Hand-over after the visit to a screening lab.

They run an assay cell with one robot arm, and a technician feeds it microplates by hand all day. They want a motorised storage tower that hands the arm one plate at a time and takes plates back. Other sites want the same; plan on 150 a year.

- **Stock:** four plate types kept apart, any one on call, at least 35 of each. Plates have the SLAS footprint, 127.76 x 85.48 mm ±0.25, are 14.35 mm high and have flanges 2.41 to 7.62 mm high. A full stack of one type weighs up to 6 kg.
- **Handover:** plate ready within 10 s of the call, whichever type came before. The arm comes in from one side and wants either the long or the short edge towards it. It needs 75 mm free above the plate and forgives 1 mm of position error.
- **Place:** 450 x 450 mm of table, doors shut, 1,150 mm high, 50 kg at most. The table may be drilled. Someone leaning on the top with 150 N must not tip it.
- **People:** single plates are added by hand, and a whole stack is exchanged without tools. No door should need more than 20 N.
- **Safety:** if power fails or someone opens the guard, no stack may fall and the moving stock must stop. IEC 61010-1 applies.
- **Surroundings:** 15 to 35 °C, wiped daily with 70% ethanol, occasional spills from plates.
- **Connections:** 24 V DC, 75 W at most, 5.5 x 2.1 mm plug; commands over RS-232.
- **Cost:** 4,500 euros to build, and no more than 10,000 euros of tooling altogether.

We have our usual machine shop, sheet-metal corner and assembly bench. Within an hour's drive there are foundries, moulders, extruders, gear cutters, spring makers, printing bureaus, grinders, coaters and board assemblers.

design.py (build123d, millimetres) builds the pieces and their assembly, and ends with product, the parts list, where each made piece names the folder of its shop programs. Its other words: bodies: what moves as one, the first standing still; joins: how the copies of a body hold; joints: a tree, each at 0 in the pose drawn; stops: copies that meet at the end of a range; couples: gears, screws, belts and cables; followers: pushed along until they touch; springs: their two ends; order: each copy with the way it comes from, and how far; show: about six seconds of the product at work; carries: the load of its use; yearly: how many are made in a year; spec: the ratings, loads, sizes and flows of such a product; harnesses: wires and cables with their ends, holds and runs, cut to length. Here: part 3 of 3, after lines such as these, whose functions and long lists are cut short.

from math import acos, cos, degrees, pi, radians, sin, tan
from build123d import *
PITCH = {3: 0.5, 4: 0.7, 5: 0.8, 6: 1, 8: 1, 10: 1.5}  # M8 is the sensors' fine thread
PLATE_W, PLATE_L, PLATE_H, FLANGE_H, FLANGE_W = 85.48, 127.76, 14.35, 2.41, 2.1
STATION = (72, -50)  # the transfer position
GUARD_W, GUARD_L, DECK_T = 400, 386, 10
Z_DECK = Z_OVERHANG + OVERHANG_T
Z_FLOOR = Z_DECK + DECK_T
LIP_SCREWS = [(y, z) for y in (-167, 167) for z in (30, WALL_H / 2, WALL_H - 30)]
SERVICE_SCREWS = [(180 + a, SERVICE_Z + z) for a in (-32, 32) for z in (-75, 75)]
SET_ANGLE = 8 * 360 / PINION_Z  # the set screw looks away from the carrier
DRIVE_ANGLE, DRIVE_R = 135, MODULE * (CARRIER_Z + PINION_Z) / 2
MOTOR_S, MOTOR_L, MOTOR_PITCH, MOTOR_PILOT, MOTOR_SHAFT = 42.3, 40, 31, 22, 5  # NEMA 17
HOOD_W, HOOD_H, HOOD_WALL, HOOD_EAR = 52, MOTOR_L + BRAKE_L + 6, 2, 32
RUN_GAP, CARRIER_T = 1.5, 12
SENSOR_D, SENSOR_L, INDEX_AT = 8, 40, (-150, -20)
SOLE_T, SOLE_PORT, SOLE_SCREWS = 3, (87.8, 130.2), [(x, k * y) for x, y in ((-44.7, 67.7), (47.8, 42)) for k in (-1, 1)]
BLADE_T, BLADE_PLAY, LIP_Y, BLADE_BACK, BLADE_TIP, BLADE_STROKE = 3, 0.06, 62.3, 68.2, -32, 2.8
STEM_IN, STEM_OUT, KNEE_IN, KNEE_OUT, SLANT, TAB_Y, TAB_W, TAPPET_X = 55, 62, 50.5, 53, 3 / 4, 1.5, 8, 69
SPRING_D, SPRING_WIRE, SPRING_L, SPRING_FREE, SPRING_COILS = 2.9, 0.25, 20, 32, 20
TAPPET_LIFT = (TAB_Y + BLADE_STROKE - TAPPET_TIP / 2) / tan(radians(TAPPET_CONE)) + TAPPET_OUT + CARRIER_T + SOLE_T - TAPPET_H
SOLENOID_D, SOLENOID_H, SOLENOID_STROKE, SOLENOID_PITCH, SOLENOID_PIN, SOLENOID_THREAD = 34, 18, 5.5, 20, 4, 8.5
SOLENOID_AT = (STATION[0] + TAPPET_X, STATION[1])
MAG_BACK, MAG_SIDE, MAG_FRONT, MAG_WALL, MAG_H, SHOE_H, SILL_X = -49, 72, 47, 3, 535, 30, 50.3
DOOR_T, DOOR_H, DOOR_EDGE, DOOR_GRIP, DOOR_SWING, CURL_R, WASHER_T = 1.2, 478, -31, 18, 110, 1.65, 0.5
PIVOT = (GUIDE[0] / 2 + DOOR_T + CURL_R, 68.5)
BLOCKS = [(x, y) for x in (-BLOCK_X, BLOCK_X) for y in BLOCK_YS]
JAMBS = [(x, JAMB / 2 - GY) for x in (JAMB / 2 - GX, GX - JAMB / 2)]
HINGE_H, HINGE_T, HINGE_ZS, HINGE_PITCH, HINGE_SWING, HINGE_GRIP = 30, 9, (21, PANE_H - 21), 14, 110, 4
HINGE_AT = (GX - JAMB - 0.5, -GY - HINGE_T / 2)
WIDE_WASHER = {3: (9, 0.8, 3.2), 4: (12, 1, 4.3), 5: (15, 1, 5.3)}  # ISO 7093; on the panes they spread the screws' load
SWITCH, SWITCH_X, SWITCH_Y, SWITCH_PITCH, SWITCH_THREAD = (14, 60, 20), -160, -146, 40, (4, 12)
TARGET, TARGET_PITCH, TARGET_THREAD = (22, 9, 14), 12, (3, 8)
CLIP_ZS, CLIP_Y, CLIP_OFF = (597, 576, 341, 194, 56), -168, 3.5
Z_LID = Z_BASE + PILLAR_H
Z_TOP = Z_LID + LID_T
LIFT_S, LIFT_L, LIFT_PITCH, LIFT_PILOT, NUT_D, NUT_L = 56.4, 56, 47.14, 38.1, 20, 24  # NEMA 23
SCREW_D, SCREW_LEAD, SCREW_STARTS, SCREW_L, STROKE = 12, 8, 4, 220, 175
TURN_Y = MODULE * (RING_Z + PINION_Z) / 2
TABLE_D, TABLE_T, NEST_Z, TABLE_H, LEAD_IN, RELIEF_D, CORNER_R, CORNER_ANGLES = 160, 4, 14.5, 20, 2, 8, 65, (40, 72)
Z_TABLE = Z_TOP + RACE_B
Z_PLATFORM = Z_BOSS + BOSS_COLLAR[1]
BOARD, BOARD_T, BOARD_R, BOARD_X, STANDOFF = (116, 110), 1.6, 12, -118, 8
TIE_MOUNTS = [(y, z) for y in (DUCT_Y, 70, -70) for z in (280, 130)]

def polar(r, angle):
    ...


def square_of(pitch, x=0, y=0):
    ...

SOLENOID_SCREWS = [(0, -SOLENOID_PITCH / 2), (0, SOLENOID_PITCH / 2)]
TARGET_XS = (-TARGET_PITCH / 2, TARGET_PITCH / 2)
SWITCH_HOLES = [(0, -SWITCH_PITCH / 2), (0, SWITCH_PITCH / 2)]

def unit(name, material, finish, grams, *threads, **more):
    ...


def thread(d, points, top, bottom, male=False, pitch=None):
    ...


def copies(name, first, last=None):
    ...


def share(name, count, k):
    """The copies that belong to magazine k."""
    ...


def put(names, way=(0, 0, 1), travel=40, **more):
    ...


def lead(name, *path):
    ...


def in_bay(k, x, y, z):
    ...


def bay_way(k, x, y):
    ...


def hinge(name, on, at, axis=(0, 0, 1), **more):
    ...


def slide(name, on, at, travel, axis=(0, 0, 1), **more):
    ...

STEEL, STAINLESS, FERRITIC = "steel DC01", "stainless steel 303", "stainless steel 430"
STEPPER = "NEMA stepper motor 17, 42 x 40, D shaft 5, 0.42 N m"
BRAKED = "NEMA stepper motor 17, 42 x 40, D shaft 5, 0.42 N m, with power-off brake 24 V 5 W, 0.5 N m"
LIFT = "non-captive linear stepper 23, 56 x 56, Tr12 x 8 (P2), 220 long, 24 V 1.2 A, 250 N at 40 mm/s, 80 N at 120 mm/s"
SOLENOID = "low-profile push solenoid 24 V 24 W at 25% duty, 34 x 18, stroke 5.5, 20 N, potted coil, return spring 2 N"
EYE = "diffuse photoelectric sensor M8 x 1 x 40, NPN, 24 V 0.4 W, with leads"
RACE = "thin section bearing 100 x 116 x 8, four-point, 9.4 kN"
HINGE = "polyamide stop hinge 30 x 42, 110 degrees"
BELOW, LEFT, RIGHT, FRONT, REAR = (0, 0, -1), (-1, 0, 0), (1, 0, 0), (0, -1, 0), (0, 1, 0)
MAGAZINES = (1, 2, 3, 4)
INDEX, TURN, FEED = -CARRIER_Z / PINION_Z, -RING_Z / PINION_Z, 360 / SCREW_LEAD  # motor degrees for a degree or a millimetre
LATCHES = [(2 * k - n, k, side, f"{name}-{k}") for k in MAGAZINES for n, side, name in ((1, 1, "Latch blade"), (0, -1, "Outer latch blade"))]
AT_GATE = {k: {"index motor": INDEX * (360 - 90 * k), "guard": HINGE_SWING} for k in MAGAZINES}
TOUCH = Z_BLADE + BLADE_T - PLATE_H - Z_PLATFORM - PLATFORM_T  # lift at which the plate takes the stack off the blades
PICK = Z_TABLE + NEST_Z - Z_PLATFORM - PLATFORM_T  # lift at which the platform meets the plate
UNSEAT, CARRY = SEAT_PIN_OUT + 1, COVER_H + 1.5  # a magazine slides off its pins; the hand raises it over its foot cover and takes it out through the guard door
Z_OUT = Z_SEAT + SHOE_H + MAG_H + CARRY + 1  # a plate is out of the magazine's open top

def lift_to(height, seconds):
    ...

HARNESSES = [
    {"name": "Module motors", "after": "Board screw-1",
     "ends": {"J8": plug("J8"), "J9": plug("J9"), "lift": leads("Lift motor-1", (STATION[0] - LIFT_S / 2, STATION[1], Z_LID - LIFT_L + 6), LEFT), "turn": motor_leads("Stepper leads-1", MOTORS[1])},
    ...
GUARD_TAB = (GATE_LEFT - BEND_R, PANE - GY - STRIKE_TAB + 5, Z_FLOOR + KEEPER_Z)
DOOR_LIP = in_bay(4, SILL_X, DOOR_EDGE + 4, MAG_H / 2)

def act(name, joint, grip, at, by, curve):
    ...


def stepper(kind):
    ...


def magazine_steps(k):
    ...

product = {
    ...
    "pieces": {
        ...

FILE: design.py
        **{name: unit(f"large washer M{m}, ISO 7093, {WIDE_WASHER[m][0]} x {WIDE_WASHER[m][1]}", "stainless steel", "stainless steel", grams)
           for name, m, grams in (("Guard washer", 3, 0.35), ("Pane washer", 4, 0.8), ("Module washer", 5, 1.2))},
        "Seat pin": unit("hardened dowel pin 5 m6 x 20 with taper nose, stainless", "hardened stainless steel, 52 HRC", "ground steel", 2.8),
        "Spindle washer": unit("shaft end washer 10.5 x 28 x 2.5", "stainless steel", "stainless steel", 10),
        "Stepper motor": unit(STEPPER, "die-cast aluminium", "aluminium", 53, *thread(3, square_of(MOTOR_PITCH), 0, -4.5)),
        "Stepper stator": unit(STEPPER, "laminated steel", "black paint", 223), "Stepper leads": unit(STEPPER, "copper wire in pvc", "red plastic", 0.2),
        "Stepper shaft": unit(STEPPER, STAINLESS, "ground steel", 4),
        "Index motor": unit(BRAKED, "die-cast aluminium", "aluminium", 53, *thread(3, square_of(MOTOR_PITCH), 0, -4.5)),
        "Index stator": unit(BRAKED, "laminated steel", "black paint", 223), "Index leads": unit(BRAKED, "copper wire in pvc", "red plastic", 0.2),
        "Index shaft": unit(BRAKED, STAINLESS, "ground steel", 4), "Index brake": unit(BRAKED, "zinc steel", "zinc steel", 200),
        "Lift motor": unit(LIFT, "laminated steel", "black paint", 680, *thread(5, square_of(LIFT_PITCH), 0, -7)),
        "Lift nut": unit(LIFT, "bronze", "bronze", 40, *thread(SCREW_D, [(0, 0)], 0, NUT_L, pitch=SCREW_LEAD / SCREW_STARTS)),
        "Lift screw": unit(LIFT, STAINLESS, "rolled steel", 150, *thread(SCREW_D, [(0, 0)], 0, -SCREW_L, True, SCREW_LEAD / SCREW_STARTS), *thread(5, [(0, 0)], 0, -13)),
        "Solenoid": unit(SOLENOID, "zinc steel", "zinc steel", 100, *thread(3, SOLENOID_SCREWS, 0, -SOLENOID_THREAD)),
        "Solenoid plunger": unit(SOLENOID, "nickel-plated steel", "steel", 17),
        "Table bearing inner ring": unit(RACE, "bearing steel", "ground steel", 49), "Table bearing outer ring": unit(RACE, "bearing steel", "ground steel", 67),
        "Guide bush": unit("sintered bronze bush 8 x 12 x 20", "sintered bronze", "bronze", 8),
        "Hinge fixed leaf": unit(HINGE, "PA6-GF30", "black plastic", 8), "Hinge free leaf": unit(HINGE, "PA6-GF30", "black plastic", 9),
        "Safety switch": unit("coded magnetic safety switch 24 V 0.5 A, with lead", "PBT", "black plastic", 40, *thread(4, SWITCH_HOLES, SWITCH[2] / 2, SWITCH[2] / 2 - SWITCH_THREAD[1])),
        "Switch actuator": unit("coded magnet for the safety switch", "PBT", "black plastic", 8,
                                *[{"male": False, "d": 3, "pitch": PITCH[3], "from": [x, -TARGET[1] / 2, 0], "to": [x, TARGET_THREAD[1] - TARGET[1] / 2, 0]} for x in TARGET_XS]),
        "Home sensor": unit("Hall sensor M8 x 1 x 40, NPN, 5 to 24 V 0.2 W, with leads", "stainless steel", "stainless steel", 12, *thread(SENSOR_D, [(0, 0)], 0, SENSOR_L, True)),
        **{name: unit(EYE, "stainless steel", "stainless steel", 12, *thread(SENSOR_D, [(0, 0)], 0, SENSOR_L, True)) for name in ("Plate sensor", "Magazine sensor")},
        "Standoff": unit("male-female hexagon standoff M3 x 8 + 6, 5.5 across flats, brass", "brass", "brass", 1.8,
                         *thread(3, [(0, 0)], -0.75, -6, True), *thread(3, [(0, 0)], STANDOFF, STANDOFF - 6)),
        "Grommet": unit("rubber grommet for a 20 mm hole, 20 x 15, 1.5 mm panel", "rubber", "black rubber", 2, flexible=True),
        "Cable clip": unit("self-adhesive cable clip 3 mm", "PA6", "black plastic", 1, flexible=True),
        "Tie mount": unit("self-adhesive cable tie mount 19 x 19", "PA6", "white plastic", 1),
        "Microplate": unit("96-well microplate, SBS", "PS", "black plastic", 60, prop=True),
    },
    "bodies": {
        "frame": ["Base-1"],
        "index motor": ["Index shaft-1", "Pinion-1", "Set screw-1"],
        "rotor": ["Carrier-1", "Spindle-1", "Bearing spacer-1", "Spindle washer-1", "Spindle screw-1", *copies("Home magnet", 3, 7), *copies("Bearing inner ring", 1, 2),
                  *copies("Carrier screw", 1, 4), *copies("Seat pin", 1, 8), *copies("Seat magnet", 1, 8), *copies("Foot cover", 1, 4), *copies("Cover screw", 1, 8),
                  *copies("Door stop", 1, 4)],
        "release": ["Solenoid plunger-1"],
        **{f"tappet {k}": [f"Tappet-{k}"] for k in MAGAZINES},
        **{f"latch {n}": [blade] for n, _, _, blade in LATCHES},
        **{f"magazine {k}": [f"{name}-{k}" for name in ("Magazine shoe", "Magazine sole", "Magazine body", "Door knuckle", "Door magnet", "Door washer")]
           + share("Shoe screw", 4, k) + share("Sole screw", 4, k) + share("Latch spring", 2, k) + share("Knuckle screw", 2, k) + share("Door pin", 2, k) for k in MAGAZINES},
        **{f"door {k}": [f"Magazine door-{k}"] for k in MAGAZINES},
        "guard": ["Guard door-1", "Strike-1", "Switch actuator-1", *copies("Hinge free leaf", 1, 2), *copies("Hinge bolt", 1, 4), *copies("Hinge nut", 1, 4),
                  *copies("Guard washer", 1, 8), *copies("Strike screw", 1, 2), *copies("Strike nut", 1, 2), *copies("Actuator screw", 1, 2)],
        "turn motor": ["Stepper shaft-1", "Pinion-2", "Set screw-2"],
        "table": ["Turntable-1", "Turn gear-1", "Table bearing outer ring-1", "Home magnet-1", *copies("Turn screw", 5, 8)],
        "lift motor": ["Lift nut-1"],
        "lift": ["Platform-1", "Lift screw-1", "Home magnet-2", *copies("Guide rod", 1, 2), *copies("Platform screw", 1, 3), *copies("Rod stop screw", 1, 2)],
        "plate": ["Microplate-1"],
    },
    "joins": [
        *[[name, "Base-1", "glue"] for name in copies("Rubber foot", 1, 4)],
        *[[name, "End pane-1", "glue"] for name in copies("Cable clip", 1, len(CLIP_ZS))],
        *[[name, "Column wall-1", "glue"] for name in copies("Tie mount", 1, len(TIE_MOUNTS))],
        *[[name, "Column back-1", "press"] for name in copies("Clinch nut", 1, len(LIP_SCREWS + SERVICE_SCREWS))],
        *[[name, "Hub-1", "press"] for name in copies("Bearing outer ring", 1, 2)],
        *[[name, "Carrier-1", "press"] for name in copies("Seat pin", 1, 8)],
        *[[name, "Carrier-1", "glue"] for name in copies("Seat magnet", 1, 8) + copies("Home magnet", 3, 7)],
        *[[f"Door stop-{k}", f"Foot cover-{k}", "press"] for k in MAGAZINES],
        *[[name, "Guide boss-1", "press"] for name in copies("Guide bush", 1, 2)],  # the bushes are sold oversize for an H7 bore and drawn nominal
        *[[f"Door pin-{2 * k - 1}", f"Magazine shoe-{k}", "press"] for k in MAGAZINES],
        *[[f"Door pin-{2 * k}", f"Door knuckle-{k}", "press"] for k in MAGAZINES],
        *[[f"Door magnet-{k}", f"Magazine shoe-{k}", "glue"] for k in MAGAZINES],
        ["Guard magnet-1", "Keeper-1", "glue"], ["Home magnet-1", "Turn gear-1", "glue"], ["Home magnet-2", "Platform-1", "glue"],
        ["Grommet-1", "Module case-1", "snap"], ["Power switch-1", "Column back-1", "snap"],
    ],
    "joints": [
        hinge("index motor", "frame", (*polar(DRIVE_R, DRIVE_ANGLE), Z_FLOOR), holds_by=["Index motor-1", "Index shaft-1"]), hinge("rotor", "frame", (0, 0, Z_DECK)),
        hinge("turn motor", "frame", (STATION[0], STATION[1] + TURN_Y, Z_TOP)), hinge("table", "frame", (*STATION, Z_TOP)),
        slide("release", "frame", (*SOLENOID_AT, Z_DECK), SOLENOID_STROKE),
        *[slide(f"tappet {k}", "rotor", in_bay(k, TAPPET_X, 0, -CARRIER_T), TAPPET_LIFT) for k in MAGAZINES],
        # The blades need to be open only while a plate's flange passes them, not over the whole lift
        hinge("lift motor", "frame", (*STATION, Z_LID), BELOW, range=[0, FEED * STROKE], after={"release": SOLENOID_STROKE}),
        # The motor holds the lift; without power the blades shut, and a stack sinks no further than onto them
        slide("lift", "frame", (*STATION, Z_PLATFORM), STROKE),
        # The plate only lies in the nest: the platform carries it up, and a gripper or hand takes it out sideways
        slide("plate", "table", (*STATION, Z_TABLE + NEST_Z), Z_OUT - Z_TABLE - NEST_Z, loose=True, after={"release": SOLENOID_STROKE}),
        # The magnets hold the guard and the magazine doors shut; open, they rest where they are left on upright pins
        hinge("guard", "frame", (*HINGE_AT, Z_FLOOR), range=[0, HINGE_SWING], holds_by=["Guard magnet-1", "Strike-1"]),
        *[slide(f"magazine {k}", "rotor", in_bay(k, 0, 0, 0), UNSEAT, lifts_off=True, after=AT_GATE[k], holds_by=[f"Seat magnet-{2 * k}", f"Magazine sole-{k}"])
          for k in MAGAZINES],
        *[slide(f"latch {n}", f"magazine {k}", in_bay(k, STEM_IN, side * 30, SOLE_T + BLADE_T / 2), BLADE_STROKE, bay_way(k, 0, side)) for n, k, side, _ in LATCHES],
        *[hinge(f"door {k}", f"magazine {k}", in_bay(k, *PIVOT, SHOE_H), range=[0, DOOR_SWING], after=AT_GATE[k], holds_by=[f"Door magnet-{k}", f"Magazine door-{k}"]) for k in MAGAZINES],
    ],
    "stops": [
        {"joint": "lift", "at": 0, "between": ["Platform-1", "Guide boss-1"]}, {"joint": "lift", "at": STROKE, "between": ["Rod stop screw-1", "Guide bush-1"]},
        *[{"joint": "release", "at": at, "between": ["Solenoid plunger-1", "Solenoid-1"]} for at in (0, SOLENOID_STROKE)],
        {"joint": "guard", "at": 0, "between": ["Strike-1", "Keeper-1"]}, {"joint": "guard", "at": HINGE_SWING, "between": ["Hinge free leaf-1", "Hinge fixed leaf-1"]},
        *[{"joint": f"latch {n}", "at": at, "between": [blade, f"Magazine shoe-{k}"]} for n, k, _, blade in LATCHES for at in (0, BLADE_STROKE)],
        *[{"joint": f"door {k}", "at": at, "between": [f"Magazine door-{k}", f"{stop}-{k}"]} for k in MAGAZINES for at, stop in ((0, "Magazine shoe"), (DOOR_SWING, "Door stop"))],
    ],
    "couples": [
        {"follows": "rotor", "drive": "index motor", "ratio": 1 / INDEX, "between": ["Carrier-1", "Pinion-1"]},
        {"follows": "table", "drive": "turn motor", "ratio": 1 / TURN, "between": ["Turn gear-1", "Pinion-2"]},
        {"follows": "lift", "drive": "lift motor", "ratio": 1 / FEED, "starts": SCREW_STARTS, "between": ["Lift screw-1", "Lift nut-1"]},
    ],
    "followers": [
        *[{"joint": f"tappet {k}", "between": [f"Tappet-{k}", "Solenoid plunger-1"], "toward": -1} for k in MAGAZINES],
        *[{"joint": f"latch {n}", "between": [blade, f"Tappet-{k}"], "toward": -1} for n, k, _, blade in LATCHES],
    ],
    "springs": [{"copy": f"Latch spring-{n}", "from": [f"latch {n}", in_bay(k, TAPPET_X, side * (TAB_Y + TAB_W), SOLE_T + BLADE_T / 2)],
                 "to": [f"magazine {k}", in_bay(k, TAPPET_X, side * (TAB_Y + TAB_W + SPRING_L), SOLE_T + BLADE_T / 2)]} for n, k, side, _ in LATCHES],
    "harnesses": HARNESSES,
    "carries": [{"on": ["Latch blade-1", "Outer latch blade-1"], "newtons": 140}],
    "spec": {
        "size": [GUARD_W + 6, 406, 1038], "grams": 45000, "volts": 24, "watts": 60, "range_c": [10, 40], "wetted": [], "meets": ["ethanol"],
        "mates": [["Turntable-1", "SBS nest"], ["Microplate-1", "SBS plate"]],
        # N mm on the nut at 40 mm/s, the speed under a stack; the open bay and the hatch are passed at 120 mm/s, where the motor stalls at 80 N
        "work": [{"drive": "lift motor", "by": "motor", "out": "lift", "travel": STROKE, "newtons": 140, "rated": 600}],
        "acts": [
            act("door", "guard", "Strike-1", GUARD_TAB, ["Guard magnet-1"], [(0, 16), (0.3, 3), (1, 0.3), (HINGE_SWING, 0.1)]),
            act("open the magazine", "door 4", "Magazine door-4", DOOR_LIP, ["Door magnet-4"], [(0, 4.5), (1, 0.7), (4, 0.1), (DOOR_SWING, 0.1)]),
            {"act": "load a plate on the stack", "mate": "SBS plate", "from": 20, "to": 0, "hold": "Base-1", "by": ["its weight"], "curve": [[20, -0.6], [0, -0.6]], "source": "worked"},
            act("shut the magazine", "door 4", "Magazine door-4", DOOR_LIP, ["Door magnet-4"], [(DOOR_SWING, 0.1), (4, 0), (1, -0.7), (0, -4.5)]),
            act("shut the guard", "guard", "Strike-1", GUARD_TAB, ["Guard magnet-1"], [(HINGE_SWING, 0.1), (1, 0), (0.3, -3), (0, -16)]),
            act("plate in nest", "plate", "Microplate-1", (*STATION, Z_TABLE + NEST_Z + PLATE_H / 2), [["Microplate-1", "Turntable-1"]], [(10, -0.6), (0.2, -0.6), (0, 1)]),
            act("lift", "magazine 4", "Magazine body-4", in_bay(4, MAG_FRONT - 5, MAG_WALL / 2 - MAG_SIDE, MAG_H / 2), share("Seat magnet", 2, 4),
                [(0, 55), (1, 33), (4, 26), (UNSEAT, 26)]),
        ],
    },
    "order": [
        put("Base-1"), put(copies("Rubber foot", 1, 4), BELOW), put(copies("Post", 3, 4)), put(copies("Post screw", 3, 4), BELOW),
        {"group": "module", "steps": [
            put("Module lid-1"), put(copies("Pillar", 1, 4), BELOW), put(copies("Pillar screw", 1, 4)),
            put(stepper("Stepper"), BELOW, 250), put(copies("Turn screw", 1, 4)), put("Pinion-2"), put("Set screw-2", REAR),
            {"group": "table", "steps": [put("Turn gear-1"), put("Home magnet-1", BELOW), put(["Table bearing inner ring-1", "Table bearing outer ring-1"]),
                                         put("Turntable-1"), put(copies("Turn screw", 5, 8))]}, put("@table"),
            {"group": "boss", "steps": [put("Guide boss-1"), put(copies("Guide bush", 1, 2))]}, put("@boss"),
            put(["Lift motor-1", "Lift nut-1", "Lift screw-1"], BELOW, 250), put(copies("Lift motor screw", 1, 4)),
            put(["Home sensor-2", "Home sensor-3", "Plate sensor-1"], BELOW, 250), put(copies("Sensor nut", 3, 5), BELOW, 250),
            put(copies("Guide rod", 1, 2), travel=220), put(copies("Rod stop screw", 1, 2), BELOW),
            {"group": "platform", "steps": [put("Platform-1"), put("Home magnet-2", BELOW)]}, put("@platform"), put(copies("Platform screw", 1, 3)),
            put("Pinion cap-1"), put(copies("Cap screw", 1, 2), BELOW, 250),
            {"group": "case", "steps": [put("Module case-1"), put("Grommet-1", LEFT)]}, put("@case", BELOW, 250),
            put("Lid skirt-1", travel=90), put(copies("Case screw", 5, 6), REAR), put("Case screw-7", RIGHT), put("Module panel-1", REAR), put(copies("Case screw", 1, 4), REAR),
        ]},
        put("@module", travel=400), put(copies("Module washer", 1, 4), BELOW), put(copies("Module screw", 1, 4), BELOW),
        put("Column wall-1", travel=400), put(copies("Wall foot screw", 1, 4), BELOW), put(copies("Tie mount", 1, len(TIE_MOUNTS)), LEFT),
        put(copies("Standoff", 1, 4)), put("Control board-1"), put(copies("Board screw", 1, 4)),
        put("Overhang-1"), put(copies("Wall top screw", 1, 4)),
        {"group": "deck", "steps": [
            put("Deck-1"),
            {"group": "hub", "steps": [put("Hub-1"), put(["Bearing outer ring-1", "Bearing inner ring-1"]), put("Bearing spacer-1", BELOW, 50),
                                       put(["Bearing outer ring-2", "Bearing inner ring-2"], BELOW)]},
            put("@hub", BELOW), put(copies("Hub screw", 1, 6)), put("Spindle-1", travel=60), put("Spindle washer-1", BELOW), put("Spindle screw-1", BELOW),
            put(stepper("Index") + ["Index brake-1"], BELOW), put("Plunger seal-1", BELOW), put(["Solenoid-1", "Solenoid plunger-1"], BELOW), put(copies("Deck unit screw", 1, 6)),
            put(["Home sensor-1", "Magazine sensor-1"], BELOW), put(copies("Sensor nut", 1, 2), BELOW),
        ]},
        put("@deck", travel=90), put(copies("Deck screw", 1, 6) + copies("Post screw", 7, 8)),
        {"group": "back", "steps": [put("Column back-1"), put(copies("Clinch nut", 1, len(LIP_SCREWS)), LEFT, 10), put("Power switch-1", LEFT),
                                    *[put(f"Clinch nut-{k}", (*polar(-1, a), 0), 10) for k, (a, _) in enumerate(SERVICE_SCREWS, len(LIP_SCREWS) + 1)]]},
        lead("@back", (-30, 30, 0), (-200, 0, 0)), *[lead(f"Column screw-{k}", (20, 0, 0), (0, y / 3, 0)) for k, (y, _) in enumerate(LIP_SCREWS, 1)],
        lead("Motor hood-1", (0, 0, -HOOD_H - 4), (-100, 100, 0)), *[lead(name, (0, 0, -HOOD_H - 24), (-100, 100, 0)) for name in copies("Hood screw", 1, 2)],
        put(copies("Post", 1, 2), LEFT, 60), put(copies("Post screw", 1, 2), BELOW), put(copies("Post screw", 5, 6)),
        put("Service cover-1", LEFT, 60), *[put(f"Service screw-{k}", (*polar(1, a), 0)) for k, (a, _) in enumerate(SERVICE_SCREWS, 1)],
        {"group": "carrier", "steps": [
            put("Carrier-1"), put(copies("Home magnet", 3, 7), BELOW), put(copies("Seat pin", 1, 8) + copies("Seat magnet", 1, 8) + copies("Tappet", 1, 4)),
            put(copies("Foot cover", 1, 4)), put(copies("Cover screw", 1, 8) + copies("Door stop", 1, 4)),
        ]},
        put("@carrier"), put(copies("Carrier screw", 1, 4)), put("Pinion-1"), put("Set screw-1", (*polar(-1, DRIVE_ANGLE + SET_ANGLE), 0)),
        *[{"group": f"magazine {k}", "steps": magazine_steps(k)} for k in MAGAZINES], *[put(f"@magazine {k}", travel=600) for k in MAGAZINES[:-1]],
        put(["Grey corner block-1", "Corner block-1", "Corner block-3", "Corner block-5"]), put(["Catch jamb-1", "Hinge jamb-1"]),
        *[lead(f"Guard foot screw-{k}", (0, 0, -25), (x / 4, 0, 0)) for k, (x, _) in enumerate(BLOCKS + JAMBS, 1)],
        put("End pane-1", LEFT), put("End pane-2", RIGHT), put("Side pane-1", REAR),
        put(["Grey corner block-2", "Corner block-2", "Corner block-4", "Corner block-6"]),
        *[put(share(name, 4, k), way) for k, way in enumerate((LEFT, RIGHT, REAR), 1) for name in ("Pane washer", "Pane screw")],
        {"group": "roof", "steps": [put("Roof-1"), put("Safety switch-1", BELOW), put(copies("Pane washer", 19, 20)), put(copies("Switch screw", 1, 2))]},
        put("@roof"), put(copies("Pane washer", 13, 18)), put(copies("Pane screw", 13, 18)),
        {"group": "keeper", "steps": [put("Keeper-1"), put("Guard magnet-1", FRONT)]}, put("@keeper", FRONT), put(copies("Keeper screw", 1, 2), LEFT),
        put(copies("Cable clip", 1, len(CLIP_ZS)), RIGHT, 20), lead("@magazine 4", (0, 0, CARRY), (0, -200, 0)),
        {"group": "gate", "steps": [
            put("Guard door-1"), put(["Strike-1", "Switch actuator-1"], REAR), put(copies("Guard washer", 5, 8), FRONT),
            put(copies("Strike screw", 1, 2) + copies("Actuator screw", 1, 2), FRONT), *[put([f"Hinge fixed leaf-{k}", f"Hinge free leaf-{k}"], FRONT) for k in (1, 2)],
            put(copies("Hinge bolt", 1, 4), FRONT), put(copies("Guard washer", 1, 4), REAR), put(copies("Hinge nut", 1, 4) + copies("Strike nut", 1, 2), REAR),
        ]},
        put("@gate", FRONT, 60), put(copies("Hinge screw", 1, 4), FRONT),
        lead("Microplate-1", (0, 0, 9), (200, 0, 0)),
    ],
    "show": [
        {"move": {"index motor": INDEX * 90, "turn motor": TURN * 180}, "seconds": 1.5},
        lift_to(PICK, 0.1), lift_to(TOUCH, 1.4), {"move": {"release": SOLENOID_STROKE}, "seconds": 0.2}, lift_to(STROKE, 0.5),
        {"move": {"release": 0}, "seconds": 0.2}, lift_to(TOUCH + PLATE_H, 0.1), {"move": {"lift motor": 0}, "seconds": 1.5},
    ],
}
